Notes from my visit to the survey rental firm, for the design team.

They hire out mapping kit by the day to surveyors and farm advisers who are not model pilots, and they want a fixed-wing surveying drone. We would sell about 3,000 a year to them and similar firms. Their present aircraft come back with broken wings and bodies, so hard use is the normal case.

What they need:
- One person throws it by hand. It lands without a runway or wheels, on grass, stubble or gravel.
- It carries a 300 g mapping camera looking straight down: body 102 x 58 x 36 mm, lens 46 mm across and 24 mm long.
- It also flies without the camera, for training.
- 45 minutes in the air on the packs that they own: 14.8 V, 5.2 Ah, 110 x 50 x 40 mm, 460 g, XT60 plug. Drive power is 450 W.
- 2.2 kg ready to fly.
- Span no more than 2.1 m. For an estate car, no piece longer than 1.25 m once taken apart.
- Sound at 25 m/s and in 4 g pull-ups.
- A wing tip that catches the ground must not break the body.
- If the motor's supply fails, it must still steer home.
- Rigging, pack changes and camera changes need no tools, and the camera comes out with the pack left in.
- It stands in the sun all day. They don't fly in rain.
- It works with their ground stations: control on 2.4 GHz, telemetry on 868 MHz. Aerials get snapped off in the car, so none should stick out.
- Their depot can replace a damaged tail without cutting the body open.

They would pay about €1,500 each, without camera and pack. Processes and suppliers are open.

**Design reasoning**

**What the loads are**

The brief asks for 2.2 kg, but I size for 2.5 kg, because hard use will add guards and frames. At 4 g the wing then lifts 98 N. For belly landings I take 10 g, so the 460 g pack pushes with 45 N. At 25 m/s the air's pressure is 383 Pa, which sets the tail and servo loads.

**Why a pod, a boom and a propeller behind the wing**

A flying wing has fewer pieces. But taking the camera out moves the balance by about 6% of the chord, which is roughly all that a flying wing tolerates. A tail gives more room. The tailplane and elevator have 5.2 dm², about 680 mm behind the wing's quarter chord.

A fixed propeller in the nose would strike the ground unless it stopped level: with its axis at the nose's height of 80 mm, a 10-inch disc would reach 47 mm below the skids. I put the motor behind the wing at 204 mm. The blade tips come down to 77 mm, and the boom's top is at 58 mm, so the boom guards the disc with 19 mm to spare.

**A wing meant to be knocked off**

The span is 1,850 mm and the area 36.4 dm². At 2.5 kg and a lift coefficient of 1.2 it stalls at about 9.6 m/s. A throw of 8 m/s falls short of that in still air, so the motor or a headwind must give the rest. The blades pass the thrower's hand, so the autopilot starts the motor only half a second after it senses the push, and only if the satellite receiver shows at least 6 m/s, so that a broken-off throw, or a jog with it in hand, leaves it still. A push over 1 m to 8 m/s takes 0.25 s; in the other 0.25 s the aircraft flies 2 m on and, even without lift, falls 0.3 m. A weak push to 6 m/s takes 0.33 s, and the aircraft is still 1 m on when the motor starts; at 4 m/s it would only just be leaving the hand. The height lost until it reaches flying speed has to be worked out from the propeller's thrust, then tested. Going to the 2.1 m limit would add foam to an aircraft that is already heavy.

Laid-up composite shells would be stiffer, but 6,000 wing halves a year with hours of handwork in each do not fit €1,500. Carbon skins would also block aerials kept inside. So the airframe is moulded foam of 0.15 g/cm³. A solid wing of about 6 dm³ would weigh 0.9 kg, so I core it from below, leaving a 4 mm upper skin and 5 mm ribs, and close it with die-cut 3 mm skins.

Bending goes into carbon tube. A 12 x 10 mm joiner, 900 mm long, slides into a 13 x 12.2 mm sleeve in each half. At 4 g each half lifts 49 N at 0.43 m, which is 21 N m; over 88 mm³ that is 240 MPa, and pultruded carbon takes more than twice as much. Where the joiner ends, the sleeve alone sees about 100 MPa. It lies in a solid foam bed 21 mm wide, with a foam strip closing the channel below it.

Bolts would hold the wing firmly and pass a tip strike straight into the body. I use rubber bands over two 6 mm carbon dowels: the wing is meant to twist off, and the bands need no tool. Six bands run over the wing and pull about 12 N at each end, 72 N together at the front. Four would pull 48 N there against the 59 N that 4 g asks for, and the leading edge would start to lift near 3.3 g. Plywood doublers spread the dowels' load over the pod's foam, and plywood guards protect the trailing edge where the bands turn.

**A wooden frame inside a soft pod**

The pod is two foam halves with 8 mm walls, glued on the centre plane. Foam cannot take screws or point loads, so a laser-cut plywood frame carries pack, camera, boom and motor. It needs no tooling and costs little. The side frames are 2 mm, the deck and cross members 3 mm and the firewall 4 mm. The pack rests against a padded stop, tabbed into the deck and glued to the nose, which takes the 45 N.

The pack lies in the nose and the camera about 90 mm ahead of the balance point, above a 50 mm opening. The camera sits in an ABS cradle under two straps, and a finger notch lets it be lifted out past the pack. One foam hatch covers the nose. A tongue, two pairs of magnets and a turn button hold it.

The belly wears, so it gets a vacuum-formed PETG guard of 0.7 mm, with moulded foam skids glued on.

**The tail as a unit**

The boom is a 20 x 18 mm carbon tube. Full tail lift is 383 Pa x 0.052 m² = 20 N. At 570 mm behind the rear clamp that gives 11.4 N m, or 42 MPa over 270 mm³. Two clamps 64 mm apart hold it, loaded with about 180 and 200 N, so they are moulded in glass-filled nylon. A cross pin in the boom's notched end stops it and sets the tail upright. Two small holes in the pod let a key reach the clamp screws, so the depot can draw out a damaged tail whole.

**Drive and controls**

At 11,000 rpm a 10 x 6 inch propeller needs about 0.3 N m. The 900 rpm/V outrunner gives 0.0106 N m per ampere, so 0.32 N m at 30 A, and 30 A at 14.8 V is close to the 450 W asked for. The motor turns the propeller directly and runs in two ball bearings; there is no gearbox.

All four surfaces use the same 13 g servo, rated at 0.12 N m and stalling at 0.25 N m. The aileron's rod works 25 mm from the hinge against a 15 mm arm, so the surface gets 0.20 N m. It needs about 0.11 N m at 25 m/s with a hinge coefficient of 0.5. The elevator gets 0.20 against 0.11, and the rudder about 0.14 against 0.05. Hinges are glass-cloth tape. The horns and the tail skid are nylon. The latch, dowel caps and tail fairings are ASA, which stands the sun.

**Current, leads and hoses**

The power board feeds the motor through a 50 A fuse. Two 5 V regulators draw ahead of it, each through its own fuse: 2 A for the autopilot and 5 A for the servos, which take 4 A if all stall. A short in the drive should blow only the motor's fuse and leave the controls alive.

Power leads end in free XT60 pairs, pulled by hand. Tail leads run inside the boom. Aileron leads drop through the saddle with a loop, so the wing can be lifted 130 mm before its plugs are pulled. Silicone hoses join the airspeed sensor to a pitot tube in the nose and a static port in the left side. The 868 MHz whip is a quarter wave, 86 mm, and stays inside with the receiver's aerials.

**Order of building**

The frame is glued first, with the straps already threaded through the deck. The tail is built on its boom, with the servo leads laid before the fin closes, and slides into the open frame. The pod halves close round both, with the hoses inside. The speed controller and the safety switch go in from the left side; the other electronics go in, and come out again, through the hatch and the wing saddle, without soldering. Each wing half gets its spar, servo and lead before its lower skins.

**Check against the brief**

- Mass 2.2 kg: missed. My tally is about 2.6 kg with the full 300 g camera, 4% over what I sized for, and the dense foam is the main cause. Wing, pod and tail need a lighter foam, to save 0.4 kg and the second battery's weight; its density, stiffness and toughness have to be worked out, also where the six bands press on the bare leading edge.
- 45 minutes: missed on paper. With a glide ratio of 8 at 14 m/s and half the power lost, the drive takes 89 W and the electronics about 5 W. Four fifths of 77 Wh then lasts 39 minutes. With the lighter foam, at 2.2 kg, the same sum gives 46 minutes, but it guesses the glide ratio and leaves out the climb: each 100 m costs 1.2 Wh, nearly a minute, so nothing is to spare. Drag or the drive's losses must come down too, and the time is to be measured in flight.
- Camera and pack: both fit. The 300 g load is strapped down, and the lens has 2 mm all round in the deck.
- With and without camera: I estimate balance at 27% and 33% of the mean chord. Lighter foam, above all in the tail, will move both forward, so they must be worked out again with the second battery in its place. To be tested; the pack can move 30 mm aft to trim, but then needs a block between it and its stop, which isn't drawn yet.
- 450 W: met by the motor's rating.
- Span: met, 1,850 mm. Longest piece: met, 1,122 mm for the body with its tail, as long as the wing joiner is drawn out; left in one half, it makes 1,375 mm.
- 25 m/s: servo torque suffices on paper; flutter is to be tested.
- 4 g: met on paper by the spar, with 250 MPa at 2.6 kg. For the bands it isn't shown: fresh, their six front ends pull 72 N against about 61 N at that mass, but stretch and heat slacken rubber, and a loss of 15% uses that up. Their aged pull has to be measured, and their number set by it. That six bands still let the wing go in a tip strike is to be tested; how it gets past the nacelle, 0.5 mm behind it, has to be worked out.
- Hand launch, rough landings and tip strikes: to be tested.
- Steering after a drive fault: missed if the pack itself fails, else to be tested. In a short, the 50 A fuse must blow before the pack's own protection trips. An empty or unplugged pack still stops everything, so the autopilot, receiver and servos need a small second battery, sized for the glide home. Its size and place have to be worked out, and also how it is kept from feeding a shorted pack, charged and switched off.
- No tools: met for the bands, hatch, pack and straps. The camera lifts out past the pack, but its trigger lead must be unplugged first, and the two aileron plugs sit about 50 mm down in the saddle; reaching all three by hand is to be tested. If fingers can't, these leads need free couplings.
- Sun: to be tested. The PETG guards and nylon horns are less sure than the ASA and need UV-stabilised grades; the rubber bands need a set life.
- Radio bands and enclosed aerials: met by layout; range is to be tested. Whether both radios speak the ground stations' protocols isn't known: the buyer must name the makes.
- Tail replacement: the tail draws out without cutting; leading the new one's plugs up through the wing saddle is to be tested.
- €1,500: not costed; parts, moulds and labour must be, before release. Moulded foam, untooled plywood, stock tube and a single servo type serve it.

The model below still lacks the second battery, the lighter foam, the pack's trim block and a proven way for the wing past the nacelle. All hold up its release, and the foam and the wing's way must be settled before moulds are ordered.

design.py (build123d, millimetres) builds the pieces and their assembly, and ends with product, the parts list, where each made piece names the folder of its shop programs. Its other words: bodies: what moves as one, the first standing still; joins: how the copies of a body hold; joints: a tree, each at 0 in the pose drawn; holds_by: the pair that keeps a setting, or hand, or load; loops: pins that close a linkage; cables: drawn only; order: each copy with the way it comes from, and how far; show: about six seconds of the product at work; yearly: how many are made in a year; spec: the ratings, loads, sizes and flows of such a product; drives: what moves each axis; tools: tool points with their payload; balances: it walks, flies, swims or balances. Part 1 of 3:

FILE: design.py
"""Fixed-wing survey drone: a foam pod-and-boom pusher. x toward the left wing tip, y aft from the nose, z up from the skids."""

import functools
import math
from bisect import bisect
from itertools import accumulate

from build123d import *


# ---------------------------------------------------------------- pod
POD_ROWS = [  # y, keel, crown, half breadth, height of the widest line, fullness above it and below it, share of the breadth left at the waist
    (0, 75, 85, 6, 80, 2, 2, 1),
    (2, 64, 94, 16, 78, 2, 2, 1),
    (8, 51, 103, 26, 75, 2, 2.1, 1),
    (22, 38, 116, 35, 73, 2, 2.3, 1),
    (50, 26, 134, 45, 75, 2.1, 2.6, 1),
    (100, 19, 159, 56, 80, 2.1, 3, 1),
    (160, 16, 183, 62, 86, 2.2, 3.2, 1),
    (225, 15, 201, 64, 92, 2.5, 3.2, 1),
    (268, 15, 208, 62, 96, 2.8, 3.2, 1),
    (315, 15, 222, 56, 100, 3.3, 3.3, 1),
    (365, 17, 228, 50, 105, 3.6, 3.4, 0.96),
    (425, 21, 231, 41, 112, 3.9, 3.8, 0.78),
    (472, 25, 233, 34, 116, 4, 4.6, 0.42),
    (498, 27, 233, 30, 118, 4, 5.2, 0.2),
    (522, 29, 233, 27, 118, 4, 6, 0.1),
    (537, 32, 233, 21, 118, 4, 7, 0.1),
    (542, 34, 233, 17, 118, 4, 8, 0.1),
]
WAIST_Z, WAIST_REACH = 112, 44
POD_WALL = 8
ROOM_FRONT, ROOM_REAR, ROOM_TOP = 28, 430, 194
NACELLE_END = 519
PROPELLER_BAY = [(545, 60), (533, 69), (513, 78), (496, 92), (490, 116), (499, 141), (NACELLE_END, 158)]
HATCH_SEAM = [(20, 124), (49, 110), (69, 111), (215, 133), (240, 160), (245, 220)]
CANOPY_LINE = [(45, 143), (73, 133), (163, 150), (211, 159), (222, 220)]
CANOPY_RISE, CANOPY_GROOVE = 0.5, (2.5, 1)  # the groove round its foot: wide, deep
FINGER_GRIP = [(141, 144), (170, 150), (169, 157), (142, 151)]
SCOOP_Y, SCOOP_Z, SCOOP_WIDTH = 62, 140, 14
CHEEK_HOLE, CHEEK_HOLE_D, CHEEK_DIMPLE_X = (69, 72), 8, 46.5
POD_PEGS, PEG_D, PEG_H = [(17, 62), (479, 116)], 8, 3
POD_RIBS, RIB_WIDTH = (150, 318), 8
WING_OPENINGS = [(300, 424, 24), (300, 372, 32)]  # from y, to y, half width; the equipment is reached through them
MAGNET_Y, MAGNET_X, MAGNET_D, MAGNET_T = 170, 52.5, 5, 2
TONGUE_Z, TONGUE_FRONT, TONGUE_LENGTH, TONGUE_WIDTH = 103, 34, 26, 18
HATCH_LUGS, LUG, LUG_PLAY = [(104, 45), (200, 55.5)], (6, 16, 5), (0.2, 2)  # y and the x of the seat's wall; thick, long, under the seam; across, along
PYLON_HOLLOW, PYLON_HOLLOW_DEPTH = (420, 470, 80, 160), 7
LATCH_AT, LATCH_TILT, LATCH_REACH, LATCH_T = (0, 250, 206), 10, 38, 2
LATCH_BUSH, FRICTION_SLEEVE = (5, 3.2, 15), (8, 5, 14)  # the screw seats on the bush; the sleeve is 1 longer than its room
LATCH_GRIP = 13  # foam between the latch and its plate
SWITCH_AT, SWITCH_D = (300, 142), 8
PITOT_Z, PITOT_D, PITOT_LENGTH, HOSE_D = 80, 4, 16, 3
HOSE_SPIGOT = (2, 1.2, 5)  # outside, bore, length: both ports take a silicone hose 3 x 1.5
HOSE_WAY = [(-5, 14), (12, 14), (29, 24), (30, 36), (-5, 36)]  # in plan: a groove that takes the pitot's hose round the battery stop
STATIC_AT, STATIC_X, STATIC_LENGTH = (222, 96), 64, 12  # the static port, where the left side runs parallel to the flight
GUARD_T, GLUE_LINE, CAP_LAP = 0.7, 0.03, 1
GUARD_RIM, GUARD_END = 31, 505
CAP_RIM = ((8, 104), (60, 40))
WINDOW_Z, WINDOW_D, WINDOW_T, WINDOW_OPENING = 21, 56, 2, 50
RUNNER_X, RUNNER_WIDTH, RUNNER_Y, RUNNER_LENGTH, RUNNER_Z = 34, 14, 251, 88, 2
RUNNER_SOLE, RUNNER_LEDGE = 8, 1.5
SKID, SKID_HALF = [(82, 34), (84, 8), (114, 0), (138, 0), (140, 34)], 28
SKID_FLANGE = (122, 178, 35, 11)  # from y, to y, half width, underside

# ---------------------------------------------------------------- plywood frame
PLY, FIREWALL_T, DOUBLER_T, SIDE_FRAME_T, SLOT_PLAY, HOLE_PLAY = 3, 4, 2, 2, 0.25, 0.3
FRAME_X, REAR_FRAME_X = 35, 17
FORMER_Y = (92, 176, 372)
DECK_Z, SHELF_Z, ANTENNA_SHELF_Z = 50, 122, 160
SIDE_FRAME = [(82, 44), (120, 38), (340, 38), (382, 46), (382, 150), (365, 150), (365, 134), (330, 134), (298, 192), (270, 192), (246, 168), (196, 116), (82, 102)]
SIDE_FRAME_WINDOWS = [
    [(102, 60), (169, 60), (169, 86), (102, 86)],
    [(186, 60), (308, 60), (308, 96), (186, 96)],
    [(326, 60), (365, 60), (365, 76), (326, 76)],
    [(326, 90), (365, 90), (365, 114), (326, 114)],
    [(270, 104), (308, 104), (308, 115), (286, 115), (286, 152), (270, 152)],
    [(295, 132), (320, 132), (302, 166), (295, 166)],
]
REAR_FRAME = [(375, 33), (470, 33), (470, 69), (440, 72), (426, 90), (426, 150), (445, 170), (515, 170), (515, 212), (503, 212), (503, 194), (410, 194), (375, 156)]
REAR_FRAME_WINDOWS = [[(384, 74), (418, 74), (418, 140), (384, 140)], [(386, 154), (418, 154), (436, 184), (414, 184)]]
BATTERY_STOP = [(-10, 46), (10, 46), (20, 53), (20, 92), (-20, 92), (-20, 53)]
DECK_TABS, SHELF_TABS, ANTENNA_SHELF_TABS, TAB = (120, 200, 257, 342), (322, 352), (266,), 14
FORMER_TABS, BULKHEAD_TABS, REAR_FRAME_TABS, FIREWALL_TABS = (76,), (76, 136), (70, 140), (177, 202)
FIREWALL_TAB, BLIND_NUT_HOLE = 9, 4.4
FIREWALL_Y = NACELLE_END - FIREWALL_T
FIREWALL = [(-20, 168), (20, 168), (20, 215), (15, 227), (-15, 227), (-20, 215)]

# ---------------------------------------------------------------- wing
WING_Z, WING_LE, WING_TE = 203, 273, 498  # the flat underside; the chord stands at 1.3 degrees to it
BREAK_X, TIP_DIHEDRAL = 680, 5
INNER_ROWS = [(0, WING_LE, 225, 26), (BREAK_X, 298, 200, 23)]  # x, leading edge, chord, thickness
TIP_ROWS = [INNER_ROWS[1], (780, 327, 165, 20), (870, 355, 130, 16.5), (905, 371, 111, 14.5), (920, 392, 88, 11.5), (925, 420, 57, 7)]
FOIL_TOP = [(0, 0.26), (0.02, 0.46), (0.08, 0.68), (0.22, 0.91), (0.44, 1)]  # shares of the curved length and of the thickness
FLAT_BACK, FLAT_BACK_RISE, TRAILING_EDGE = 62, 9, 3
HUMP_ROWS = [(410, 190, 215, 6, 200, 2.4, 2, 1), (424, 190, 227, 14, 200, 2.4, 2, 1), (442, 190, 232, 20, 200, 2.5, 2, 1), (WING_TE, 190, 233, 26, 200, 2.7, 2, 1)]
WING_SKIN, LOWER_SKIN, WING_RIB, LEDGE = 4, 3, 5, 4
WING_RIBS, TIP_RIBS = (56, 150, 245, 340, 450, 566), (770,)
CORE_SETBACK, CORE_REAR, TIP_CORE_END = 20, 440, 862
JOINER, SLEEVE, JOINER_STOP, REAR_PIN = (12, 10, 900), (13, 12.2, 674), (12, 10, 10), (6, 4, 120)  # tubes: outside, bore, length
SPAR_BED, SPAR_COVER_T = 21, 3  # the width of the solid foam in which the sleeve lies from the root to the break; the strip under it
JOINER_AT, REAR_PIN_AT = (350, LOWER_SKIN + SPAR_COVER_T + SLEEVE[0] / 2), (400, 9)  # y and height over the underside
WING_LEAD_Y, WING_LEAD_WAY, LEAD_HOLE_X, LEAD_HOLE_D = 388, 10, 17, 12  # a servo plug passes
BAND_GUARD, BAND_GUARD_BARE = (0.2, 60, 470), (25, 479)  # from x, to x, from y; the x and y beyond which the bands bear on it
AILERON_X, AILERON_HINGE_Y, AILERON_SERVO = (350, 672), 456, (414, 392)
DOWEL, CAP_D, CAP_T, CAP_STEM = (6, 4), 12, 2.5, 8
FRONT_DOWEL, REAR_DOWEL = (278, 185, 69), (486, 181, 56)  # y, z, half length
DOUBLER_X = (48, 31)  # the pod's flats at the front and the rear dowel
DOUBLER = [(270, 179), (290, 174), (495, 174), (495, 202), (306, 202), (270, 191)]
BAND_WIDTH, BAND_T, CROSS_BAND_Y = 4, 2, (267.5, 503.5)  # both strands together

# ---------------------------------------------------------------- boom and tail
BOOM_Z, BOOM, BOOM_Y = 48, (20, 18, 600), 384
CLAMP_Y, CLAMP_WIDTH, CLAMP_WALL, CLAMP_SCREW, CLAMP_EAR = (394, 458), 10, 3, 14, 8  # the screw above the axis; half the width over the ears
CLAMP_LUG, CLAMP_PLAY, CLAMP_LEAD_IN, INSERT, M3_CLEARANCE = (-10, -6), 0.1, 0.6, (4, 4), 3.4
BOOM_PIN, BOOM_NOTCH = (3, 40), 3  # the cross pin that stops and clocks the boom; its axis from the tube's end
COLLAR_Y, COLLAR_LENGTH, COLLAR_D, COLLAR_RIB, SPIGOT = 858, 24, (23.5, 30), (2, 1), (26.6, 10)
FIN_ROWS = [  # z, leading edge, start of the parallel land, half thickness
    (26, 880, 1030, 5), (30, 868, 1056, 11), (38, 862, 1072, 15.5), (48, 861, 1076, 17), (68, 877, 1052, 16.5), (100, 902, 1024, 16),
    (120, 917, 1025, 14.5), (155, 942, 1035, 11.5), (197, 971, 1047, 8.5), (240, 1007, 1060, 6), (260, 1030, 1066, 5), (269, 1052, 1070, 4.4),
]
TAIL_T = 8
RUDDER_HINGE, RUDDER_SWEEP, RUDDER_CHORD, FIN_TOP = (1035, 117), 16, 40, 269
RUDDER_HORN, RUDDER_SERVO = 22, 60  # along the hinge; ahead of it
FIN_FOOT = [(882, 32), (896, 26.5), (1000, 27), (1064, 31), (1077, 42), (1061, 63), (1070, 80)]
FIN_SHOULDER = (972, 1060, 13, 6)  # the fairing over the tailplane's root: from y, to y, half width, height
FIN_POCKET = [(912, 62), (984, 62), (984, 39), (1005, 39), (1005, 76), (959, 76), (959, 84), (943, 84), (943, 122), (984, 122), (984, 134), (941, 136), (924, 108)]
FIN_POCKET_DEPTH, FIN_PEGS = 6, [(1005, 200), (1035, 62)]
TAIL_Z, TAIL_LE, ELEVATOR_HINGE_Y, TAIL_TE = 88, 981, 1072, 1105
TAIL_ROWS = [(0, TAIL_LE), (26, TAIL_LE + 2), (225, 1024), (252, 1036), (265, 1056)]  # x, leading edge
TAIL_SPAR, TAIL_SPAR_Y, TAIL_BUSH = (3, 2, 440), 1054, (5, 3.2, TAIL_T)
SEAT_T, SEAT_Y, SEAT_HALF, SEAT_SCREWS, SEAT_BOSS = 2, (984, 1052), 25, (18, 1030), 4.5
ELEVATOR_SERVO, ELEVATOR_JOGGLE = (-14.5, 954, 98), 14
COVER_X, COVER_T, COVER_Y, COVER_Z, HOOD_Y, HOOD_Z, HOOD_H = -16.5, 1.2, (938, 970), 76, (938, 976), (104, 120), 6
COVER_SCREW, COVER_SCREW_PITCH, COVER_SCREW_Z = (2.2, 6.5), 22, 90
CLEAT, CLEAT_PILOT = (9, 14, 4), 1.6
TAIL_SKID, TAIL_SKID_T = [(1000, 40), (1000, 27), (1010, 13), (1019, 15), (1014, 27), (1022, 40)], 4

# ---------------------------------------------------------------- controls
HINGE_GAP, BEVEL, TAPE_WIDTH, TAPE_T = 1, 30, 16, 0.3
SERVO_CASE, SERVO_SHAFT, SERVO_DROP, SERVO_LUGS = (23, 12, 24), 6, 2.5, (32, 2, 6)  # shaft from the end; case under the arm; lugs: over all, thick, under the top
SERVO_ARM, ARM_T = 15, 2
HORN_T, HORN_BASE, HORN_FOOT, HORN_HOLE, HORN_KEEL, HORN_SETBACK = 2.5, 15, 16, (-2, 17), (2, 11, 3), 7  # the keel: from, to, deep
WIRE, WIRE_BEND, ROD_SET, ROD_TIP, ROD_LENGTH, ELEVATOR_ROD_LENGTH = 1.5, 3, 4, 4, 78, 132
JOGGLE_START, JOGGLE_ANGLE = 50, 15
STOPPER_D, STOPPER_LENGTH, STOPPER_HOLE, STOPPER_PIN, CLIP_GROOVE = 6, 7.5, 2.5, 2.8, (1.9, 0.6)
STOPPER_GRIP = HORN_T + 0.2
STOPPER_TIP = STOPPER_GRIP + CLIP_GROOVE[1] + 1

# ---------------------------------------------------------------- drive
MOTOR_Z, MOTOR_D, MOTOR_LENGTH, SHAFT_D = 204, 35, 36, 5
MOTOR_HOLES = [(9.5, 0), (-9.5, 0), (0, 12.5), (0, -12.5)]  # M3, pairs 19 and 25 apart: the face of 35 mm outrunners
CROSS_T, CROSS_HOLES, CROSS_BORE, CROSS_SINK = 3, (12, 17.5), 11, 6.8
MOTOR_Y = NACELLE_END + CROSS_T
BEARING, BEARING_Z = (5, 11, 5), (0, 23)  # 685
ADAPTER_D, ADAPTER_FLANGE, ADAPTER_SEAT, ADAPTER_PCD, ADAPTER_STUD, ADAPTER_PILOT = 22, 3, (10, 6), 15.5, 21, 2.5
ADAPTER_BORE, ADAPTER_HOLE, ADAPTER_THREAD = (SHAFT_D + 0.02, ADAPTER_PILOT + 0.5), 2.9, 12
STUD_D, STUD_PITCH, STUD_CHAMFER = 6, 1, 0.7
PROPELLER_PITCH, HUB, PROPELLER_ANGLE = 152, (18, 10), 50
BLADE_ROWS = [(6, 10, 7), (22, 14, 5), (42, 22, 3.6), (62, 24, 2.8), (85, 19, 2), (108, 12, 1.4), (122, 7.5, 1), (127, 4, 0.8)]  # radius, chord, thickness

# ---------------------------------------------------------------- equipment
DECK_TOP = DECK_Z + PLY
BATTERY, BATTERY_STRAPS, BATTERY_MAT, BATTERY_BUFFER = (50, 110, 40), (74, 128), (44, 90, 1), (36, 3, 34)
BATTERY_FRONT, BATTERY_Z = ROOM_FRONT + PLY + BATTERY_BUFFER[1], DECK_TOP + BATTERY_MAT[2]  # against its stop; it can be set 30 further aft, to trim
BATTERY_Y, BATTERY_TOP = BATTERY_FRONT + BATTERY[1] / 2, BATTERY_Z + BATTERY[2]
CAMERA, CAMERA_Y, LENS, CAMERA_STRAPS = (58, 102, 36), 257, (46, 24), (224, 290)
CRADLE_WALL, CRADLE_FLOOR, CRADLE_RIM, PAD_T, CRADLE_SCREWS, LENS_HOLE = 1.6, 2, 11, 3, (21, 44), 50
FINGER_NOTCH = (22, 10)  # a fingertip gets under the camera's front: wide, deep
STRAP_WIDTH, STRAP_T = 12, 1.2
BOARD, BOARD_RADIUS, BOARD_Y, BOARD_T, BOARD_HOLES, SPACER = (64, 54), 2, 342, 1.6, (28, 23), 4
BOARD_PADS = {"battery+": (20, -22), "battery-": (11.2, -22), "motor+": (20, 22), "motor-": (11.2, 22), "autopilot": (-11, -22.4), "servos": (-17, 22)}
AUTOPILOT, AUTOPILOT_Y, DAMPER, DAMPERS = (44, 68, 15), 335, (12, 5), (15, 19)
RAIL_SOCKETS = {"elevator": -15, "rudder": -10, "right aileron": -5, "throttle": 0, "supply": 5, "second supply": 10, "left aileron": 15}
RAIL_Y, SERVO_LEAD = 363, 2.8  # three twisted cores
PORTS = {"compass": (-12, 308), "telemetry": (-12, 319), "receiver": (-12, 330), "switch": (12, 308), "camera": (12, 319), "airspeed": (12, 330), "power": (12, 341)}
SERVO_PLUG, SIGNAL_PLUG, SOCKET_DEPTH = (2.5, 7.8, 14), (9, 4, 8), 5
FRAME_OUTSIDE = FRAME_X + SIDE_FRAME_T
ESC, ESC_FINS = (11.5, 28, 56), (10, 1, 8.5)  # fins: how many, thick, high; they stand in the air stream, through the pod's left side
ESC_AT = (FRAME_OUTSIDE + ESC[0] / 2, 346, 104)
GNSS, GNSS_Y = (36, 36, 9), 264
RECEIVER, RADIO, AIRSPEED = (7, 32, 18), (8, 44, 20), (7, 20, 14)  # all three outside the side frames, clear of the battery and the camera
RECEIVER_AT, RADIO_AT, AIRSPEED_AT = (-FRAME_OUTSIDE - RECEIVER[0] / 2, 128, 96), (-FRAME_OUTSIDE - RADIO[0] / 2, 212, 56), (FRAME_OUTSIDE + AIRSPEED[0] / 2, 172, 99)
SMA, WHIP = (6.35, 0.7, 6), (5, 86)  # the SMA socket's 1/4-36 thread and its height; a quarter wave at 868 MHz
WHIP_AT = (RADIO_AT[0], RADIO_AT[1] - RADIO[1] / 2 + 6, RADIO_AT[2] + RADIO[2] / 2)
XT60, XT60_GRIP, XT60_PITCH = (8, 16, 16), 14, 7.2  # the plug (XT60-F, sunk contacts) is the live half of each pair, as on a stock battery; the socket (XT60-M) has the pins
PLUG_PAD = (2, 14, 14)
XT60_AT, ESC_PLUG_AT = (0, BATTERY_STRAPS[1], BATTERY_TOP + STRAP_T + XT60[0] / 2), (PLUG_PAD[0] + XT60[0] / 2 - REAR_FRAME_X, 402, 154)
PHASE_PLUG, PHASE_PIN, PHASE_Y = (5, 10), (3.5, 7), (335.5, 341, 346.5)  # bullet plugs: diameter, length
ESC_TOP, ESC_LEAD_X, ESC_LEAD_Y = ESC_AT[2] + ESC[2] / 2, FRAME_OUTSIDE + 3.5, {"-": 351.5, "+": 355.5, "throttle": 358.5}


# ================================================================ helpers
def block(x0, x1, y0, y1, z0, z1):
    return Solid.make_box(abs(x1 - x0), abs(y1 - y0), abs(z1 - z0), Plane((min(x0, x1), min(y0, y1), min(z0, z1))))


def rod_along_x(d, y, z, x0, x1):
    return Solid.make_cylinder(d / 2, x1 - x0, Plane.YZ.offset(x0).shift_origin((x0, y, z)))


def rod_along_y(d, x, z, y0, y1):
    return Solid.make_cylinder(d / 2, y1 - y0, Plane((x, y0, z), x_dir=(-1, 0, 0), z_dir=(0, 1, 0)))


def outline(points, radius=0):
    """A polygon on the XY plane, its corners rounded."""
    if sum(a[0] * b[1] - a[1] * b[0] for a, b in zip(points, [*points[1:], points[0]])) < 0:
        points = points[::-1]
    face = Face(Wire.make_polygon([Vector(*p) for p in points]))
    return face.fillet_2d(radius, face.vertices()) if radius else face


def side_prism(face, x0, x1):
    """A side view (y, z) drawn through from x0 to x1."""
    return Solid.extrude(Plane.YZ.offset(x0) * face, (x1 - x0, 0, 0))


def plan_prism(face, z0, z1):
    return Solid.extrude(Pos(0, 0, z0) * face, (0, 0, z1 - z0))


def turned(profile):
    """A profile (radius, z) taken round the z axis."""
    return Solid.revolve(Plane.XZ * outline(profile), 360, Axis.Z)


def both_sides(x, y):
    return [(i * x, j * y) for i in (-1, 1) for j in (-1, 1)]


def even(rows, count):
    """Rows at even steps, on curves that pass through the given ones and never overshoot them."""
    steps = [math.dist(a[:4], b[:4]) for a, b in zip(rows, rows[1:])]
    rates = [[(v - u) / h for u, v in zip(a, b)] for a, b, h in zip(rows, rows[1:], steps)]
    slopes = [rates[0], *([2 * p * q / (p + q) if p * q > 0 else 0 for p, q in zip(a, b)] for a, b in zip(rates, rates[1:])), rates[-1]]
    out = []
    for i in range(count):
        s, k = i * sum(steps) / (count - 1), 0
        while k < len(steps) - 1 and s > steps[k]:
            s, k = s - steps[k], k + 1
        t, h = s / steps[k], steps[k]
        out.append([(1 + 2 * t) * (1 - t) ** 2 * a + t * (1 - t) ** 2 * h * p + t * t * (3 - 2 * t) * b + t * t * (t - 1) * h * q
                    for a, b, p, q in zip(rows[k], rows[k + 1], slopes[k], slopes[k + 1])])
    return out


# ================================================================ the pod's skin
def pod_side(keel, crown, half, mid, above, below, waist, count=18):
    """Points (x, z) from the keel to the crown."""
    fine = []
    for k in range(401):
        turn = math.pi * (k / 400 - 0.5)
        power, end = (above, crown) if turn > 0 else (below, keel)
        z = mid + (end - mid) * abs(math.sin(turn)) ** (2 / power)
        fine.append((half * abs(math.cos(turn)) ** (2 / power) * (1 - (1 - waist) * math.exp(-((z - WAIST_Z) / WAIST_REACH) ** 4)), z))
    run, side = [0, *accumulate(math.dist(a, b) for a, b in zip(fine, fine[1:]))], []
    for k in range(1, count):
        s = run[-1] * (k / count - 0.05 * math.sin(2 * math.pi * k / count))
        i = bisect(run, s) - 1
        side.append(tuple(a + (b - a) * (s - run[i]) / (run[i + 1] - run[i]) for a, b in zip(fine[i], fine[i + 1])))
    return [(0, keel), *side, (0, crown)]


def pod_section(y, *row):
    side = pod_side(*row)
    ring = [Vector(x, y, z) for x, z in side] + [Vector(-x, y, z) for x, z in side[-2:0:-1]]
    seam = len(ring) * 3 // 4
    return Wire([Edge.make_spline(ring[seam:] + ring[:seam], periodic=True, parameters=list(range(len(ring) + 1)))])


def pod_row(y):
    return min(even(POD_ROWS, 1200), key=lambda row: abs(row[0] - y))


@functools.cache
def pod_body(grow=0.0, lap=0.0):
    """The pod's outer body, or one that stands off it by grow, and under the chin by lap more."""
    rows = [(y - grow * max(0, 1 - y / 30), keel - grow * min(1, 0.4 + y / 40) - lap * min(1, y / 30), crown + grow * min(1, 0.4 + y / 40),
             half + grow * min(1, 0.4 + y / 40) + lap * min(1, y / 30), *rest) for y, keel, crown, half, *rest in even(POD_ROWS, 36)]
    return Solid.make_loft([pod_section(*row) for row in rows])


@functools.cache
def pod_hollow(wall=POD_WALL):
    reach = POD_WALL - wall
    rows = [row for row in even(POD_ROWS, 36) if ROOM_FRONT + 8 < row[0] < ROOM_REAR - 8]
    rows = [[ROOM_FRONT - reach, *pod_row(ROOM_FRONT)[1:]], *rows, [ROOM_REAR + reach, *pod_row(ROOM_REAR)[1:]]]
    rows = [(y, keel + wall, crown - wall, half - wall, mid, above, below, (half * waist - wall) / (half - wall)) for y, keel, crown, half, mid, above, below, waist in rows]
    return Solid.make_loft([pod_section(*row) for row in even(rows, 18)])


def flat_x(y):
    """Where the flat under the saddle doubler lies."""
    return DOUBLER_X[0] + (DOUBLER_X[1] - DOUBLER_X[0]) * (y - FRONT_DOWEL[0]) / (REAR_DOWEL[0] - FRONT_DOWEL[0])


def beyond_flat(inset, y0, y1, z0):
    return plan_prism(outline([(flat_x(y0) - inset, y0), (90, y0), (90, y1), (flat_x(y1) - inset, y1)]), z0, 250)


def above_line(line, radius, grow=0.0):
    """All that lies above a seam drawn in the side view."""
    face = outline([*line, (line[0][0], line[-1][1])])
    face = face.fillet_2d(radius, [v for v in face.vertices() if (round(v.X), round(v.Y)) in line[1:-1]])
    return side_prism(Face(face.outer_wire().offset_2d(grow)) if grow else face, -90, 90)


def hatch_space():
    return above_line(HATCH_SEAM, 30)


SEAM_SLOPE = math.degrees(math.atan2(HATCH_SEAM[3][1] - HATCH_SEAM[2][1], HATCH_SEAM[3][0] - HATCH_SEAM[2][0]))
SEAM = Pos(0, MAGNET_Y, HATCH_SEAM[2][1] + (MAGNET_Y - HATCH_SEAM[2][0]) * math.tan(math.radians(SEAM_SLOPE))) * Rot(SEAM_SLOPE, 0, 0)
LATCH = Pos(LATCH_AT) * Rot(LATCH_TILT, 0, 0)


def magnet_seat():
    half = MAGNET_D / 2 + 0.1
    return SEAM * block(MAGNET_X - 12, MAGNET_X + half, -half, half, -MAGNET_T, MAGNET_T)


def on_seam(y):
    return SEAM * Pos(0, (y - MAGNET_Y) / math.cos(math.radians(SEAM_SLOPE)), 0)


def lug_seats():
    """Notches inside the pod's rim, for the hatch's lugs."""
    (_, long, deep), (across, along) = LUG, LUG_PLAY
    return [on_seam(y) * block(-5, x, -long / 2 - along, long / 2 + along, -deep - across, 3) for y, x in HATCH_LUGS]


@functools.cache
def pod_room():
    """What the left half's core leaves open."""
    with BuildPart() as room:
        add(pod_hollow())
        add(block(-90, -5, 0, 500, 0, 250), mode=Mode.SUBTRACT)
        add(block(-9, 90, 262, 500, ROOM_TOP, 250), mode=Mode.SUBTRACT)  # the deck under the wing
        add(beyond_flat(7, 262, 500, 166), mode=Mode.SUBTRACT)
        for y in POD_RIBS:  # ribs that the side frame is glued to
            add(block(FRAME_OUTSIDE, 90, y - RIB_WIDTH / 2, y + RIB_WIDTH / 2, 0, 116 if y < 240 else 170), mode=Mode.SUBTRACT)
        add(block(-9, 90, CAMERA_Y - 34, CAMERA_Y + 34, 0, WINDOW_Z + WINDOW_T + 4), mode=Mode.SUBTRACT)  # the window's frame
        add(block(-9, 90, 0, TONGUE_FRONT + 7, TONGUE_Z + 0.3, 150), mode=Mode.SUBTRACT)  # the lip over the hatch's tongue
        add(LATCH * block(-9, 90, -16, 14, -LATCH_GRIP, 20), mode=Mode.SUBTRACT)  # the land for the latch plate
    return room.part


def pod_pockets():
    """Seats of the frame, the boom and the window, all open to the centre plane."""
    return [
        side_prism(Face(outline(SIDE_FRAME, 4).outer_wire().offset_2d(0.3)), -5, FRAME_OUTSIDE),
        side_prism(Face(outline(REAR_FRAME).outer_wire().offset_2d(0.2, Kind.INTERSECTION)), -5, REAR_FRAME_X + PLY),
        block(-5, 16.5, FIREWALL_Y - 7, FIREWALL_Y + 1, MOTOR_Z, MOTOR_Z + CROSS_HOLES[1] + 4.4),
        Solid.extrude(Plane.XZ.offset(-FIREWALL_Y) * Face(outline(FIREWALL, 3).outer_wire().offset_2d(0.1)), (0, 8, 0)),
        rod_along_y(BOOM[0] + 0.2, 0, BOOM_Z, 460, 560),
        *(block(-5, half, front, rear, 180, 210) for front, rear, half in WING_OPENINGS),
        Pos(0, CAMERA_Y, 0) * Solid.make_cylinder(WINDOW_OPENING / 2, 40),
        Pos(0, CAMERA_Y, WINDOW_Z) * Solid.make_cylinder(WINDOW_D / 2 + 0.3, WINDOW_T),
        rod_along_y(PITOT_D + 0.1, 0, PITOT_Z, -5, 35),
        side_prism(window(*PYLON_HOLLOW, 8), -5, PYLON_HOLLOW_DEPTH),
        *lug_seats(),
        LATCH * Pos(0, 0, -20) * Solid.make_cylinder(FRICTION_SLEEVE[0] / 2 + 0.1, 30),
    ]


@functools.cache
def pod_half():
    """What both halves share, on the left side."""
    with BuildSketch() as bay:
        with BuildLine():
            Spline(*PROPELLER_BAY)
            Polyline(PROPELLER_BAY[-1], (NACELLE_END, 250), (580, 250), (580, PROPELLER_BAY[0][1]), PROPELLER_BAY[0])
        make_face()
    with BuildPart() as half:
        add(pod_body())
        add(block(-90, 0, -10, 600, 0, 250), mode=Mode.SUBTRACT)
        add(side_prism(bay.face(), -5, 90), mode=Mode.SUBTRACT)
        add(block(-5, 90, WING_LE - 0.5, WING_TE + 0.5, WING_Z, 250), mode=Mode.SUBTRACT)  # the wing saddle
        add(beyond_flat(0, 260, 510, 160) & side_prism(Face(outline(DOUBLER).outer_wire().offset_2d(1.2)), 0, 90), mode=Mode.SUBTRACT)
        add(LATCH * block(0, 7, -5.5, 7, -4, 0))  # the latch's seat
        add(hatch_space(), mode=Mode.SUBTRACT)
        add(pod_room(), mode=Mode.SUBTRACT)
        for pocket in pod_pockets():
            add(pocket, mode=Mode.SUBTRACT)
        add(magnet_seat(), mode=Mode.SUBTRACT)
        for y, z, _ in (FRONT_DOWEL, REAR_DOWEL):
            add(rod_along_x(DOWEL[0] + 0.1, y, z, -5, 90), mode=Mode.SUBTRACT)
        add(rod_along_x(CHEEK_HOLE_D, *CHEEK_HOLE, 10, 90), mode=Mode.SUBTRACT)  # cooling air
        add(Solid.make_cone(2.5, 9, 9, Plane((CHEEK_DIMPLE_X, CHEEK_HOLE[0] + 3, CHEEK_HOLE[1]), z_dir=(1, 0, 0))), mode=Mode.SUBTRACT)
    return half.part


def hose_way():
    return plan_prism(outline(HOSE_WAY), PITOT_Z - HOSE_D, PITOT_Z + HOSE_D)


@functools.cache
def make_left_pod_half():
    front, rear = ESC_AT[1] - ESC[1] / 2 - 0.3, ESC_AT[1] + ESC[1] / 2 + 0.3
    with BuildPart() as half:
        add(pod_half())
        for y, z in POD_PEGS:
            add(rod_along_x(PEG_D, y, z, -PEG_H, 1))
        add(rod_along_x(SWITCH_D, *SWITCH_AT, 40, 90), mode=Mode.SUBTRACT)  # for the safety switch
        add(rod_along_x(PITOT_D + 0.1, *STATIC_AT, 40, 90), mode=Mode.SUBTRACT)
        add(hose_way(), mode=Mode.SUBTRACT)
        add(block(FRAME_X, 90, front, rear, ESC_TOP - ESC[2] - 0.3, ESC_TOP + 0.3), mode=Mode.SUBTRACT)  # the speed controller's window
        add(block(0, ESC_LEAD_X + 3, front, rear, ESC_TOP, ESC_TOP + 26), mode=Mode.SUBTRACT)  # room for its plugs
    return half.part


@functools.cache
def make_right_pod_half():
    with BuildPart() as half:
        add(pod_half().mirror(Plane.YZ))
        for y, z in POD_PEGS:
            add(rod_along_x(PEG_D + 0.2, y, z, -PEG_H - 0.3, 1), mode=Mode.SUBTRACT)
        for y in CLAMP_Y:  # a key reaches the boom clamps here
            add(rod_along_x(5, y, BOOM_Z + CLAMP_SCREW, -90, -5), mode=Mode.SUBTRACT)
    return half.part


def scoop():
    """The air inlet: a ramp that runs into a slot."""
    ramp = [(SCOOP_Y - 6, SCOOP_Z), (SCOOP_Y + 12, SCOOP_Z + 1), (SCOOP_Y + 12, 120), (SCOOP_Y + 18, 120), (SCOOP_Y + 18, 170), (SCOOP_Y - 6, 170)]
    return side_prism(outline(ramp), -SCOOP_WIDTH / 2, SCOOP_WIDTH / 2)


@functools.cache
def make_hatch():
    with BuildPart() as canopy:
        add(pod_body(CANOPY_RISE))
        add(above_line(CANOPY_LINE, 14), mode=Mode.INTERSECT)
    with BuildPart() as groove:  # round the canopy, with a finger grip on each side
        add(above_line(CANOPY_LINE, 14, CANOPY_GROOVE[0]))
        add(above_line(CANOPY_LINE, 14), mode=Mode.SUBTRACT)
        add(side_prism(outline(FINGER_GRIP, 2), -90, 90))
        add(pod_body(-CANOPY_GROOVE[1]), mode=Mode.SUBTRACT)
    with BuildPart() as hatch:
        add(pod_body())
        add(hatch_space(), mode=Mode.INTERSECT)
        add(canopy.part)
        add(groove.part, mode=Mode.SUBTRACT)
        add(pod_hollow() - block(-90, 90, 0, TONGUE_FRONT + 7, 0, 150), mode=Mode.SUBTRACT)
        add(block(-TONGUE_WIDTH / 2, TONGUE_WIDTH / 2, TONGUE_FRONT + 12, TONGUE_FRONT + TONGUE_LENGTH, TONGUE_Z, 130) & pod_hollow(POD_WALL / 2))  # the tongue's pad
        for y, x in HATCH_LUGS:  # four lugs inside the pod's rim keep it from sliding across
            (thick, long, deep), face = LUG, x - LUG_PLAY[0]
            with BuildPart(mode=Mode.PRIVATE) as lug:
                add(on_seam(y) * block(face - thick, face, -long / 2, long / 2, -deep, 30))
                chamfer(lug.faces().sort_by(Axis.Z)[0].edges(), 1)
                add(pod_hollow(POD_WALL / 4), mode=Mode.INTERSECT)
            add([lug.part, lug.part.mirror(Plane.YZ)])
        add(magnet_seat(), mode=Mode.SUBTRACT)
        add(magnet_seat().mirror(Plane.YZ), mode=Mode.SUBTRACT)
        add(scoop(), mode=Mode.SUBTRACT)
    return hatch.part


def cap_rim():
    """The plane of the nose cap's rim; its z points forward and down."""
    (y0, z0), (y1, z1) = CAP_RIM
    return Plane((0, y0, z0), x_dir=(1, 0, 0), z_dir=(0, z1 - z0, y0 - y1))


def cap_body(grow):
    return cap_rim().to_local_coords(pod_body(GLUE_LINE + grow, CAP_LAP))


@functools.cache
def make_nose_cap():
    with BuildPart() as cap:
        add(cap_body(GUARD_T))
        add(block(-90, 90, -150, 150, 0, 90), mode=Mode.INTERSECT)
        add(cap_body(0), mode=Mode.SUBTRACT)
        add(cap_rim().to_local_coords(rod_along_y(PITOT_D + 0.2, 0, PITOT_Z, -5, 5)), mode=Mode.SUBTRACT)
    return cap.part


@functools.cache
def make_belly_guard():
    with BuildPart() as guard:
        add(pod_body(GLUE_LINE + GUARD_T))
        add(block(-90, 90, 44, GUARD_END, 0, GUARD_RIM), mode=Mode.INTERSECT)
        add(pod_body(GLUE_LINE), mode=Mode.SUBTRACT)
        add(Pos(0, CAMERA_Y, 0) * Solid.make_cylinder(WINDOW_OPENING / 2, 40), mode=Mode.SUBTRACT)
    return guard.part


@functools.cache
def make_nose_skid():
    front, rear, half, z = SKID_FLANGE
    with BuildPart() as skid:
        add(side_prism(outline(SKID), -SKID_HALF, SKID_HALF))
        fillet(skid.edges().filter_by(lambda edge: edge.center().Z < 30), 8)
        add(plan_prism(outline([(-SKID_HALF + 4, front), (SKID_HALF - 4, front), (half, rear), (-half, rear)], 4), z, 28))
        add(pod_body(GLUE_LINE + GUARD_T), mode=Mode.SUBTRACT)
    return skid.part


@functools.cache
def make_runner():
    """Along y; its top is hollowed to the belly, with the high side toward +x."""
    y, keel, crown, half, *rest = pod_row(RUNNER_Y)
    grow = GLUE_LINE + GUARD_T
    belly = Face(pod_section(-RUNNER_LENGTH, keel - grow, crown, half + grow, *rest))
    with BuildPart() as runner:
        with BuildSketch():
            RectangleRounded(RUNNER_WIDTH + 2 * RUNNER_LEDGE, RUNNER_LENGTH + 2 * RUNNER_LEDGE, 4 + RUNNER_LEDGE)
        extrude(amount=RUNNER_SOLE)
        fillet(runner.edges().group_by(Axis.Z)[0], 4)
        with BuildSketch(Plane.XY.offset(RUNNER_SOLE)):
            RectangleRounded(RUNNER_WIDTH, RUNNER_LENGTH, 4)
        extrude(amount=22)
        add(Pos(-RUNNER_X, 0, -RUNNER_Z) * Solid.extrude(belly, (0, 2 * RUNNER_LENGTH, 0)), mode=Mode.SUBTRACT)
    return runner.part


def make_latch():
    with BuildPart() as latch:
        with BuildSketch():
            with Locations((0, -(LATCH_REACH - 11) / 2)):
                SlotOverall(LATCH_REACH + 1, 12, rotation=90)
            Circle(LATCH_BUSH[0] / 2 + 0.12, mode=Mode.SUBTRACT)
        extrude(amount=LATCH_T)
        with BuildSketch(Plane.XY.offset(LATCH_T)):
            with Locations((0, -22)):
                SlotOverall(12, 1.6, rotation=90)
        extrude(amount=2.8, taper=2)  # the finger rib
    return latch.part


# ================================================================ plywood, all drawn flat; inside the pod
def plate(shape, holes=(), slots=(), windows=(), thick=PLY):
    """holes: (x, y, d); slots: (x, y, wide, high); windows: faces."""
    with BuildPart() as part:
        with BuildSketch():
            add(shape)
            for window in windows:
                add(window, mode=Mode.SUBTRACT)
            for x, y, wide, high in slots:
                with Locations((x, y)):
                    Rectangle(wide + SLOT_PLAY, high + SLOT_PLAY, mode=Mode.SUBTRACT)
            for x, y, d in holes:
                with Locations((x, y)):
                    Circle(d / 2, mode=Mode.SUBTRACT)
        extrude(amount=thick)
    return part.part


def tabbed(points, tabs):
    """An outline with tabs (x, y, wide, high)."""
    with BuildSketch() as shape:
        add(outline(points))
        for x, y, wide, high in tabs:
            with Locations((x, y)):
                Rectangle(wide, high)
    return shape.face()


def side_tabs(places):
    return [(side * FRAME_X, at, 2 * SIDE_FRAME_T, TAB) for at in places for side in (-1, 1)]


def window(x0, x1, y0, y1, radius=4):
    return outline([(x0, y0), (x1, y0), (x1, y1), (x0, y1)], radius)


def make_side_frame():
    slots = [(y, z + PLY / 2, TAB, PLY) for z, tabs in ((DECK_Z, DECK_TABS), (SHELF_Z, SHELF_TABS), (ANTENNA_SHELF_Z, ANTENNA_SHELF_TABS)) for y in tabs]
    slots += [(y + PLY / 2, z, PLY, TAB) for y, tabs in zip(FORMER_Y, (FORMER_TABS, FORMER_TABS, BULKHEAD_TABS)) for z in tabs]
    return plate(outline(SIDE_FRAME, 4), [(*FRONT_DOWEL[:2], DOWEL[0] + HOLE_PLAY)], slots, [outline(points, 3) for points in SIDE_FRAME_WINDOWS], SIDE_FRAME_T)


def make_rear_frame():
    tabs = [(FORMER_Y[2] + PLY, z, 2 * PLY, TAB) for z in REAR_FRAME_TABS] + [(FIREWALL_Y, z, 2 * FIREWALL_T, FIREWALL_TAB) for z in FIREWALL_TABS]
    holes = [(*REAR_DOWEL[:2], DOWEL[0] + HOLE_PLAY), *((y, BOOM_Z + CLAMP_SCREW, 6) for y in CLAMP_Y), (BOOM_Y + BOOM_NOTCH, BOOM_Z, BOOM_PIN[0] + 0.1)]
    slots = [(y, BOOM_Z + sum(CLAMP_LUG) / 2, CLAMP_WIDTH, CLAMP_LUG[1] - CLAMP_LUG[0] + 0.1) for y in CLAMP_Y]
    return plate(tabbed(REAR_FRAME, tabs), holes, slots, [outline(points, 3) for points in REAR_FRAME_WINDOWS])


def make_former():
    """A U that carries the deck, and lets the battery and the camera by."""
    arm = FRAME_X - 5
    shape = [(-FRAME_X, 42), (-20, 39), (20, 39), (FRAME_X, 42), (FRAME_X, 88), (arm, 88), (arm, DECK_Z), (-arm, DECK_Z), (-arm, 88), (-FRAME_X, 88)]
    return plate(tabbed(shape, side_tabs(FORMER_TABS)))


def make_battery_stop():
    """It takes the battery's weight in a landing, and leads it into the deck and the solid nose."""
    return plate(outline(BATTERY_STOP, 2), slots=[(0, DECK_Z + PLY / 2, TAB, PLY)])


def make_bulkhead():
    shape = [(-FRAME_X, 44), (-24, 34), (24, 34), (FRAME_X, 44), (FRAME_X, 150), (-FRAME_X, 150)]
    slots = [(side * (REAR_FRAME_X + PLY / 2), z, PLY, TAB) for z in REAR_FRAME_TABS for side in (-1, 1)]
    slots += [(0, z + PLY / 2, TAB, PLY) for z in (DECK_Z, SHELF_Z)]
    lead_way = outline([(-12, 59), (12, 59), (12, 82), (29, 82), (29, 116), (-29, 116), (-29, 82), (-12, 82)], 4)
    return plate(tabbed(shape, side_tabs(BULKHEAD_TABS)), slots=slots, windows=[lead_way, window(-12, 12, 131, 144)])


def make_deck():
    front, rear, (notch_wide, notch_deep) = ROOM_FRONT + PLY, FORMER_Y[2], FINGER_NOTCH
    side = [(19, front), (32, 60), (FRAME_X, 84), (FRAME_X, rear)]
    slots = [(way * (FRAME_X - 2.5), y + PLY / 2, 5, PLY) for y in FORMER_Y[:2] for way in (-1, 1)]
    slots += [(way * (BATTERY[0] / 2 + 1), y, 3, STRAP_WIDTH + 1) for y in BATTERY_STRAPS for way in (-1, 1)]
    slots += [(way * (FRAME_X - 2), y, 4, STRAP_WIDTH + 1) for y in CAMERA_STRAPS for way in (-1, 1)]
    holes = [(0, CAMERA_Y, LENS_HOLE), *((x, CAMERA_Y + y, BLIND_NUT_HOLE) for x, y in both_sides(*CRADLE_SCREWS)), *((x, BOARD_Y + y, BLIND_NUT_HOLE) for x, y in both_sides(*BOARD_HOLES))]
    finger = window(-notch_wide / 2, notch_wide / 2, FORMER_Y[1] + 8, CAMERA_Y - CAMERA[1] / 2 + notch_deep)
    windows = [window(-13, 13, 44, 64), window(-16, 16, 100, 118), window(-22, 22, 140, 170), finger, window(-22, 22, 316, 366)]
    shape = tabbed([*side, *((-x, y) for x, y in side[::-1])], [*side_tabs(DECK_TABS), (0, front, TAB, 2 * PLY), (0, rear, TAB, 2 * PLY)])
    return plate(shape, holes, slots, windows)


def make_autopilot_shelf():
    """It begins behind the camera, which lifts past it."""
    front, rear = AUTOPILOT_Y - DAMPERS[1] - DAMPER[0] / 2, FORMER_Y[2]
    shape = tabbed([(-FRAME_X, front), (FRAME_X, front), (FRAME_X, rear), (-FRAME_X, rear)], [*side_tabs(SHELF_TABS), (0, rear, TAB, 2 * PLY)])
    driver_holes = [(x, BOARD_Y + y, 7) for x, y in both_sides(*BOARD_HOLES)]
    return plate(shape, driver_holes, windows=[window(-30, 30, front + 17, rear - 26)])


def make_antenna_shelf():
    shape = tabbed([(-FRAME_X, GNSS_Y - 12), (FRAME_X, GNSS_Y - 12), (FRAME_X, GNSS_Y + 16), (-FRAME_X, GNSS_Y + 16)], side_tabs(ANTENNA_SHELF_TABS))
    return plate(shape, [(0, GNSS_Y + 2, 16)])


def make_firewall():
    slots = [(side * (REAR_FRAME_X + PLY / 2), z, PLY, FIREWALL_TAB) for z in FIREWALL_TABS for side in (-1, 1)]
    holes = [(0, MOTOR_Z, 18), *((x, MOTOR_Z + z, BLIND_NUT_HOLE) for x, z in both_sides(*CROSS_HOLES))]
    return plate(outline(FIREWALL, 3), holes, slots, [window(-13, 13, 171.5, 181, 3)], FIREWALL_T)  # the window lets the motor's leads and the cooling air out


DOUBLER_ANGLE = math.atan2(DOUBLER_X[0] - DOUBLER_X[1], REAR_DOWEL[0] - FRONT_DOWEL[0])


def make_saddle_doubler():
    along = lambda y: (y - FRONT_DOWEL[0]) / math.cos(DOUBLER_ANGLE)
    return plate(outline([(along(y), z) for y, z in DOUBLER], 4), [(along(y), z, DOWEL[0] + 0.5) for y, z, _ in (FRONT_DOWEL, REAR_DOWEL)], thick=DOUBLER_T)


def make_hatch_tongue():
    return plate(window(-TONGUE_WIDTH / 2, TONGUE_WIDTH / 2, 0, TONGUE_LENGTH))


def make_latch_plate():
    return plate(window(-12, 12, -5.5, 11, 3), [(0, 0, BLIND_NUT_HOLE)])


def make_band_guard():
    """The trailing edge under the wing bands; it lies on the saddle."""
    x0, x1, front = BAND_GUARD
    return plate(window(x0, x1, front, WING_TE, 2))


def cleat_outline():
    return window(-CLEAT[0] / 2, CLEAT[0] / 2, -CLEAT[1] / 2, CLEAT[1] / 2, 2)


def make_cover_cleat():
    return plate(cleat_outline(), [(0, 0, CLEAT_PILOT)], thick=CLEAT[2])


def make_root_rib():
    top = foil_curve(*wing_row(LEDGE + PLY), WING_SKIN + 0.4)
    points = [(p.Y, p.Z - WING_Z) for p in top.positions([0.17, 0.25, 0.33, 0.45, 0.57, 0.77, 0.97])]
    with BuildSketch() as shape:
        with BuildLine():
            for k in (0, 2, 4):
                ThreePointArc(*points[k:k + 3])
            Polyline(points[-1], (points[-1][0], LOWER_SKIN), (points[0][0], LOWER_SKIN), points[0])
        make_face()
    return plate(shape.face(), [(*JOINER_AT, SLEEVE[0] + HOLE_PLAY), (*REAR_PIN_AT, REAR_PIN[0] + HOLE_PLAY), (JOINER_AT[0] - 26, 11.5, 9)])


# ================================================================ wing
def wing_row(x):
    (x0, *root), (x1, *outer) = INNER_ROWS
    return (x, *(a + (b - a) * (x - x0) / (x1 - x0) for a, b in zip(root, outer)))


def foil_top(le, chord, thick):
    """The curved part of the upper side as points (y, height), and the trailing edge's upper corner."""
    flat = FLAT_BACK * min(1, chord / 200)
    back = TRAILING_EDGE + FLAT_BACK_RISE * min(1, (thick - TRAILING_EDGE) / 20)
    curved = chord - flat
    return [*((le + a * curved, b * thick) for a, b in FOIL_TOP), (le + 0.72 * curved, back + 0.68 * (thick - back)), (le + curved, back)], (le + chord, TRAILING_EDGE)


def underside(x):
    return WING_Z + max(0, x - BREAK_X) * math.tan(math.radians(TIP_DIHEDRAL))


def foil_curve(x, le, chord, thick, drop=0.0):
    points, tail = foil_top(le, chord, thick)
    ways = [Vector(0, 0, 5.5 * thick), Vector(0, tail[0] - points[-1][0], tail[1] - points[-1][1]).normalized() * (points[-1][0] - le)]
    return Edge.make_spline([Vector(x, y, underside(x) + z - drop) for y, z in points], ways, parameters=[0, 0.04, 0.11, 0.25, 0.46, 0.73, 1], scale=False)


def wing_section(x, le, chord, thick):
    at = lambda y, z: Vector(x, y, underside(x) + z)
    top, tail, chin = foil_curve(x, le, chord, thick), le + chord, le + 0.07 * chord
    corners = [top @ 1, at(tail, TRAILING_EDGE), at(tail, 0), at(chin, 0)]
    nose = Edge.make_spline([at(chin, 0), at(le + 0.017 * chord, 0.08 * thick), top @ 0], [Vector(0, -0.085 * chord, 0), Vector(0, 0, 0.7 * thick)], parameters=[0, 0.65, 1], scale=False)
    return Wire([top, *(Edge.make_line(a, b) for a, b in zip(corners, corners[1:])), nose])


def core_section(x, le, chord, thick, skin):
    """The section under the upper skin, open toward the underside."""
    top = foil_curve(x, le, chord, thick, skin)
    corners = [top @ 1, Vector(x, le + chord, underside(x) + TRAILING_EDGE - skin), Vector(x, le + chord, WING_Z - 9), Vector(x, le, WING_Z - 9), top @ 0]
    return Wire([top, *(Edge.make_line(a, b) for a, b in zip(corners, corners[1:]))])


def core_plan(x0, x1, grow=0.0):
    """The plan of the hollow between two stations."""
    def edges(x):
        _, le, chord, _ = wing_row(x) if x <= BREAK_X else [a + (b - a) * (x - BREAK_X) / (TIP_ROWS[2][0] - BREAK_X) for a, b in zip(TIP_ROWS[0], TIP_ROWS[2])]
        return le + CORE_SETBACK - grow, le + chord - (WING_TE - CORE_REAR) * min(1, chord / 200) + grow
    (front0, rear0), (front1, rear1) = edges(x0), edges(x1)
    return [(x0, front0), (x1, front1), (x1, rear1), (x0, rear0)]


TIP_PANEL = Pos(BREAK_X, 0, WING_Z) * Rot(0, -TIP_DIHEDRAL, 0) * Pos(-BREAK_X, 0, -WING_Z)
INNER_SKIN_PLAN = lambda play: core_plan(-1 if play else 0, BREAK_X - 2 + play, LEDGE - 1 + play)
TIP_SKIN_PLAN = lambda play: core_plan(BREAK_X + 3 - play, TIP_CORE_END + LEDGE + play, LEDGE - 1 + play)


def channel(d, y, height, x0, x1):
    """A round-topped channel, open to the underside."""
    with BuildSketch() as shape:
        with Locations((y, WING_Z + height - 15)):
            SlotCenterToCenter(30, d, rotation=90)
    return side_prism(shape.face(), x0, x1)


def servo_pocket(depth, play=0.1):
    """In the servo's own frame: case, lugs and the arm's bay, open toward +y."""
    (length, width, height), (lugs, lug_t, lug_drop) = SERVO_CASE, SERVO_LUGS
    x0, top, ear = -SERVO_SHAFT - play, -SERVO_DROP, (lugs - length) / 2
    x1, lug_top = x0 + length + 2 * play, top - lug_drop + play
    lug_low, foot, bay = lug_top - lug_t - 2 * play, top - height - play, SERVO_ARM - 2
    plan = [(x0, foot), (x1, foot), (x1, lug_low), (x1 + ear, lug_low), (x1 + ear, lug_top), (x1, lug_top), (x1, ROD_SET + 2),
            (-bay, ROD_SET + 2), (-bay, lug_low), (x0, lug_low)]
    return Solid.extrude(Plane.XZ.offset(width / 2) * outline(plan), (0, depth, 0))


def horn_slot():
    return block(HORN_KEEL[0] - 0.2, HORN_KEEL[1] + 0.2, -HORN_KEEL[2] - 0.1, 1, -HORN_T / 2 - 0.1, HORN_T / 2 + 0.1)


AILERON_SLOPE = FLAT_BACK_RISE / FLAT_BACK
aileron_top = lambda y: WING_Z + TRAILING_EDGE + (WING_TE - y) * AILERON_SLOPE

class Linkage:
    """A servo, its pushrod and its horn. side: along the servo's shaft; arm: the way its arm points; case: the way its case lies; base, aft, out: the horn's foot and its axes."""

    def __init__(self, shaft, side, arm, case, base, aft, out, joggle=0):
        self.shaft, self.side, arm = Vector(shaft), Vector(side), Vector(arm)
        self.case = Location(Plane(self.shaft, x_dir=case, z_dir=self.side))
        self.output = Location(Plane(self.shaft, x_dir=arm, z_dir=self.side))
        self.pin = self.shaft + arm * SERVO_ARM
        base = Vector(base) + self.side * ((self.shaft - Vector(base)).dot(self.side) + ROD_SET + joggle - STOPPER_HOLE - STOPPER_GRIP / 2)
        self.horn = Location(Plane(base, x_dir=aft, z_dir=Vector(aft).cross(Vector(out))))
        self.eye = base + Vector(aft) * HORN_HOLE[0] + Vector(out) * HORN_HOLE[1]
        run = self.eye - self.pin
        run -= self.side * run.dot(self.side)
        self.rod = Location(Plane(self.pin, x_dir=run, z_dir=self.side))
        self.keeper = self.rod * Pos(0, 0, -ARM_T / 2 - 0.2) * Rot(180, 0, 0)
        self.stopper = self.rod * Pos(run.length, 0, ROD_SET + joggle - STOPPER_HOLE)
        self.set_screw = self.stopper * Pos(0, 0, STOPPER_HOLE + WIRE / 2 + 4)
        self.clip = self.stopper * Pos(0, 0, -STOPPER_GRIP - 0.55)


def aileron_linkage(side):
    x, y = AILERON_SERVO
    return Linkage((side * x, y, WING_Z + SERVO_CASE[1] / 2), (side, 0, 0), (0, 0, -1), (0, 1, 0), (0, AILERON_HINGE_Y + HORN_SETBACK, WING_Z), (0, 1, 0), (0, 0, -1))


RUDDER_UP = Vector(0, math.sin(math.radians(RUDDER_SWEEP)), math.cos(math.radians(RUDDER_SWEEP)))
RUDDER_AFT = Vector(0, RUDDER_UP.Z, -RUDDER_UP.Y)
on_rudder = lambda aft, up, x=0: Vector(x, *RUDDER_HINGE) + RUDDER_AFT * aft + RUDDER_UP * up
LINKAGES = {
    "left aileron": aileron_linkage(1),
    "right aileron": aileron_linkage(-1),
    "elevator": Linkage(ELEVATOR_SERVO, (-1, 0, 0), (0, 0, 1), (0, 0, -1), (0, ELEVATOR_HINGE_Y + HORN_SETBACK, TAIL_Z + TAIL_T), (0, 1, 0), (0, 0, 1), ELEVATOR_JOGGLE),
    "rudder": Linkage(on_rudder(-RUDDER_SERVO, RUDDER_HORN, SERVO_CASE[1] / 2), RUDDER_UP, (1, 0, 0), RUDDER_AFT, on_rudder(HORN_SETBACK - 2, 0, TAIL_T / 2), RUDDER_AFT, (1, 0, 0)),
}


def pocket_for(name, depth, opening):
    """The servo's pocket in its place, open toward opening."""
    place, pocket = LINKAGES[name].case, servo_pocket(depth)
    return place * (pocket if Plane(place).y_dir.dot(Vector(opening)) > 0 else pocket.mirror(Plane.XZ))


@functools.cache
def wing_core(skin):
    tip = [row for row in even(TIP_ROWS, 12) if row[0] < TIP_CORE_END + 30]
    return Solid.make_loft([core_section(*row, skin) for row in INNER_ROWS], True), Solid.make_loft([core_section(*row, skin) for row in tip])


def guard_rebate():
    x0, x1, front = BAND_GUARD
    return block(-1, x1 + 0.2, front - 0.2, WING_TE + 1, WING_Z - 2, WING_Z + PLY)


@functools.cache
def make_left_wing():
    inner_core, tip_core = wing_core(WING_SKIN)
    bays = lambda ribs, x0, x1: list(zip([x0, *(x + WING_RIB for x in ribs)], [*ribs, x1]))
    x, y = AILERON_SERVO
    servo_box = block(x - 31, x + 11, y - 17, y + 26, 0, 300)
    spar_bed = block(LEDGE + PLY, BREAK_X, JOINER_AT[0] - SPAR_BED / 2, JOINER_AT[0] + SPAR_BED / 2, 0, 300)
    with BuildPart() as hump:
        loft([Face(pod_section(*row)) for row in even(HUMP_ROWS, 8)])
        add(block(0, 50, 400, 510, WING_Z + 1, 250), mode=Mode.INTERSECT)
    with BuildPart() as wing:
        add(Solid.make_loft([wing_section(*row) for row in INNER_ROWS], True))
        add(Solid.make_loft([wing_section(*row) for row in even(TIP_ROWS, 12)]))
        add(hump.part)
        add(block(AILERON_X[0] - 1.5, AILERON_X[1] + 1.5, AILERON_HINGE_Y - HINGE_GAP / 2, 510, 190, 230), mode=Mode.SUBTRACT)
        # the hollow core between the ribs and the spar's bed, and the rebates for the lower skins
        for core, spans in ((inner_core, bays(WING_RIBS, LEDGE, BREAK_X - 6)), (tip_core, bays(TIP_RIBS, BREAK_X + 7, TIP_CORE_END))):
            for x0, x1 in spans:
                add((core & plan_prism(outline(core_plan(x0, x1)), WING_Z - 5, 260)) - servo_box - spar_bed, mode=Mode.SUBTRACT)
        add(plan_prism(outline(INNER_SKIN_PLAN(0.2)), WING_Z - 2, WING_Z + LOWER_SKIN), mode=Mode.SUBTRACT)
        add(TIP_PANEL * plan_prism(outline(TIP_SKIN_PLAN(0.2)), WING_Z - 2, WING_Z + LOWER_SKIN), mode=Mode.SUBTRACT)
        # channels for the spars and the servo's lead
        add(channel(SLEEVE[0] + 0.1, *JOINER_AT, -1, SLEEVE[2] + 0.3), mode=Mode.SUBTRACT)
        add(channel(REAR_PIN[0] + 0.1, *REAR_PIN_AT, -1, REAR_PIN[2] / 2 + 2), mode=Mode.SUBTRACT)
        add(channel(WING_LEAD_WAY, WING_LEAD_Y, 7, 30, x - 20), mode=Mode.SUBTRACT)
        add(pocket_for("left aileron", 20, (0, 0, -1)), mode=Mode.SUBTRACT)
        # the band guard is let in from below, and lies bare where the bands turn round it
        add(guard_rebate(), mode=Mode.SUBTRACT)
        add(block(BAND_GUARD_BARE[0], BAND_GUARD[1] + 0.2, BAND_GUARD_BARE[1], WING_TE + 1, WING_Z, 250), mode=Mode.SUBTRACT)
    return wing.part


@functools.cache
def make_right_wing():
    with BuildPart() as wing:
        add(make_left_wing().mirror(Plane.YZ))
    return wing.part


SERVO_WINDOW = (AILERON_SERVO[0] - 27, AILERON_SERVO[0] + 7, AILERON_SERVO[1] - 13, AILERON_SERVO[1] + 22)


def make_lower_skin():
    return plate(outline(INNER_SKIN_PLAN(0)), [(LEAD_HOLE_X, WING_LEAD_Y, LEAD_HOLE_D)], windows=[window(*SERVO_WINDOW, 1)], thick=LOWER_SKIN)


def make_spar_cover():
    """It fills the channel under the sleeve, which lift presses that way"""
    return plate(window(LEDGE + PLY, SLEEVE[2], -SLEEVE[0] / 2, SLEEVE[0] / 2, 1), thick=SPAR_COVER_T)


def make_tip_skin():
    return plate(outline(TIP_SKIN_PLAN(0)), thick=LOWER_SKIN)
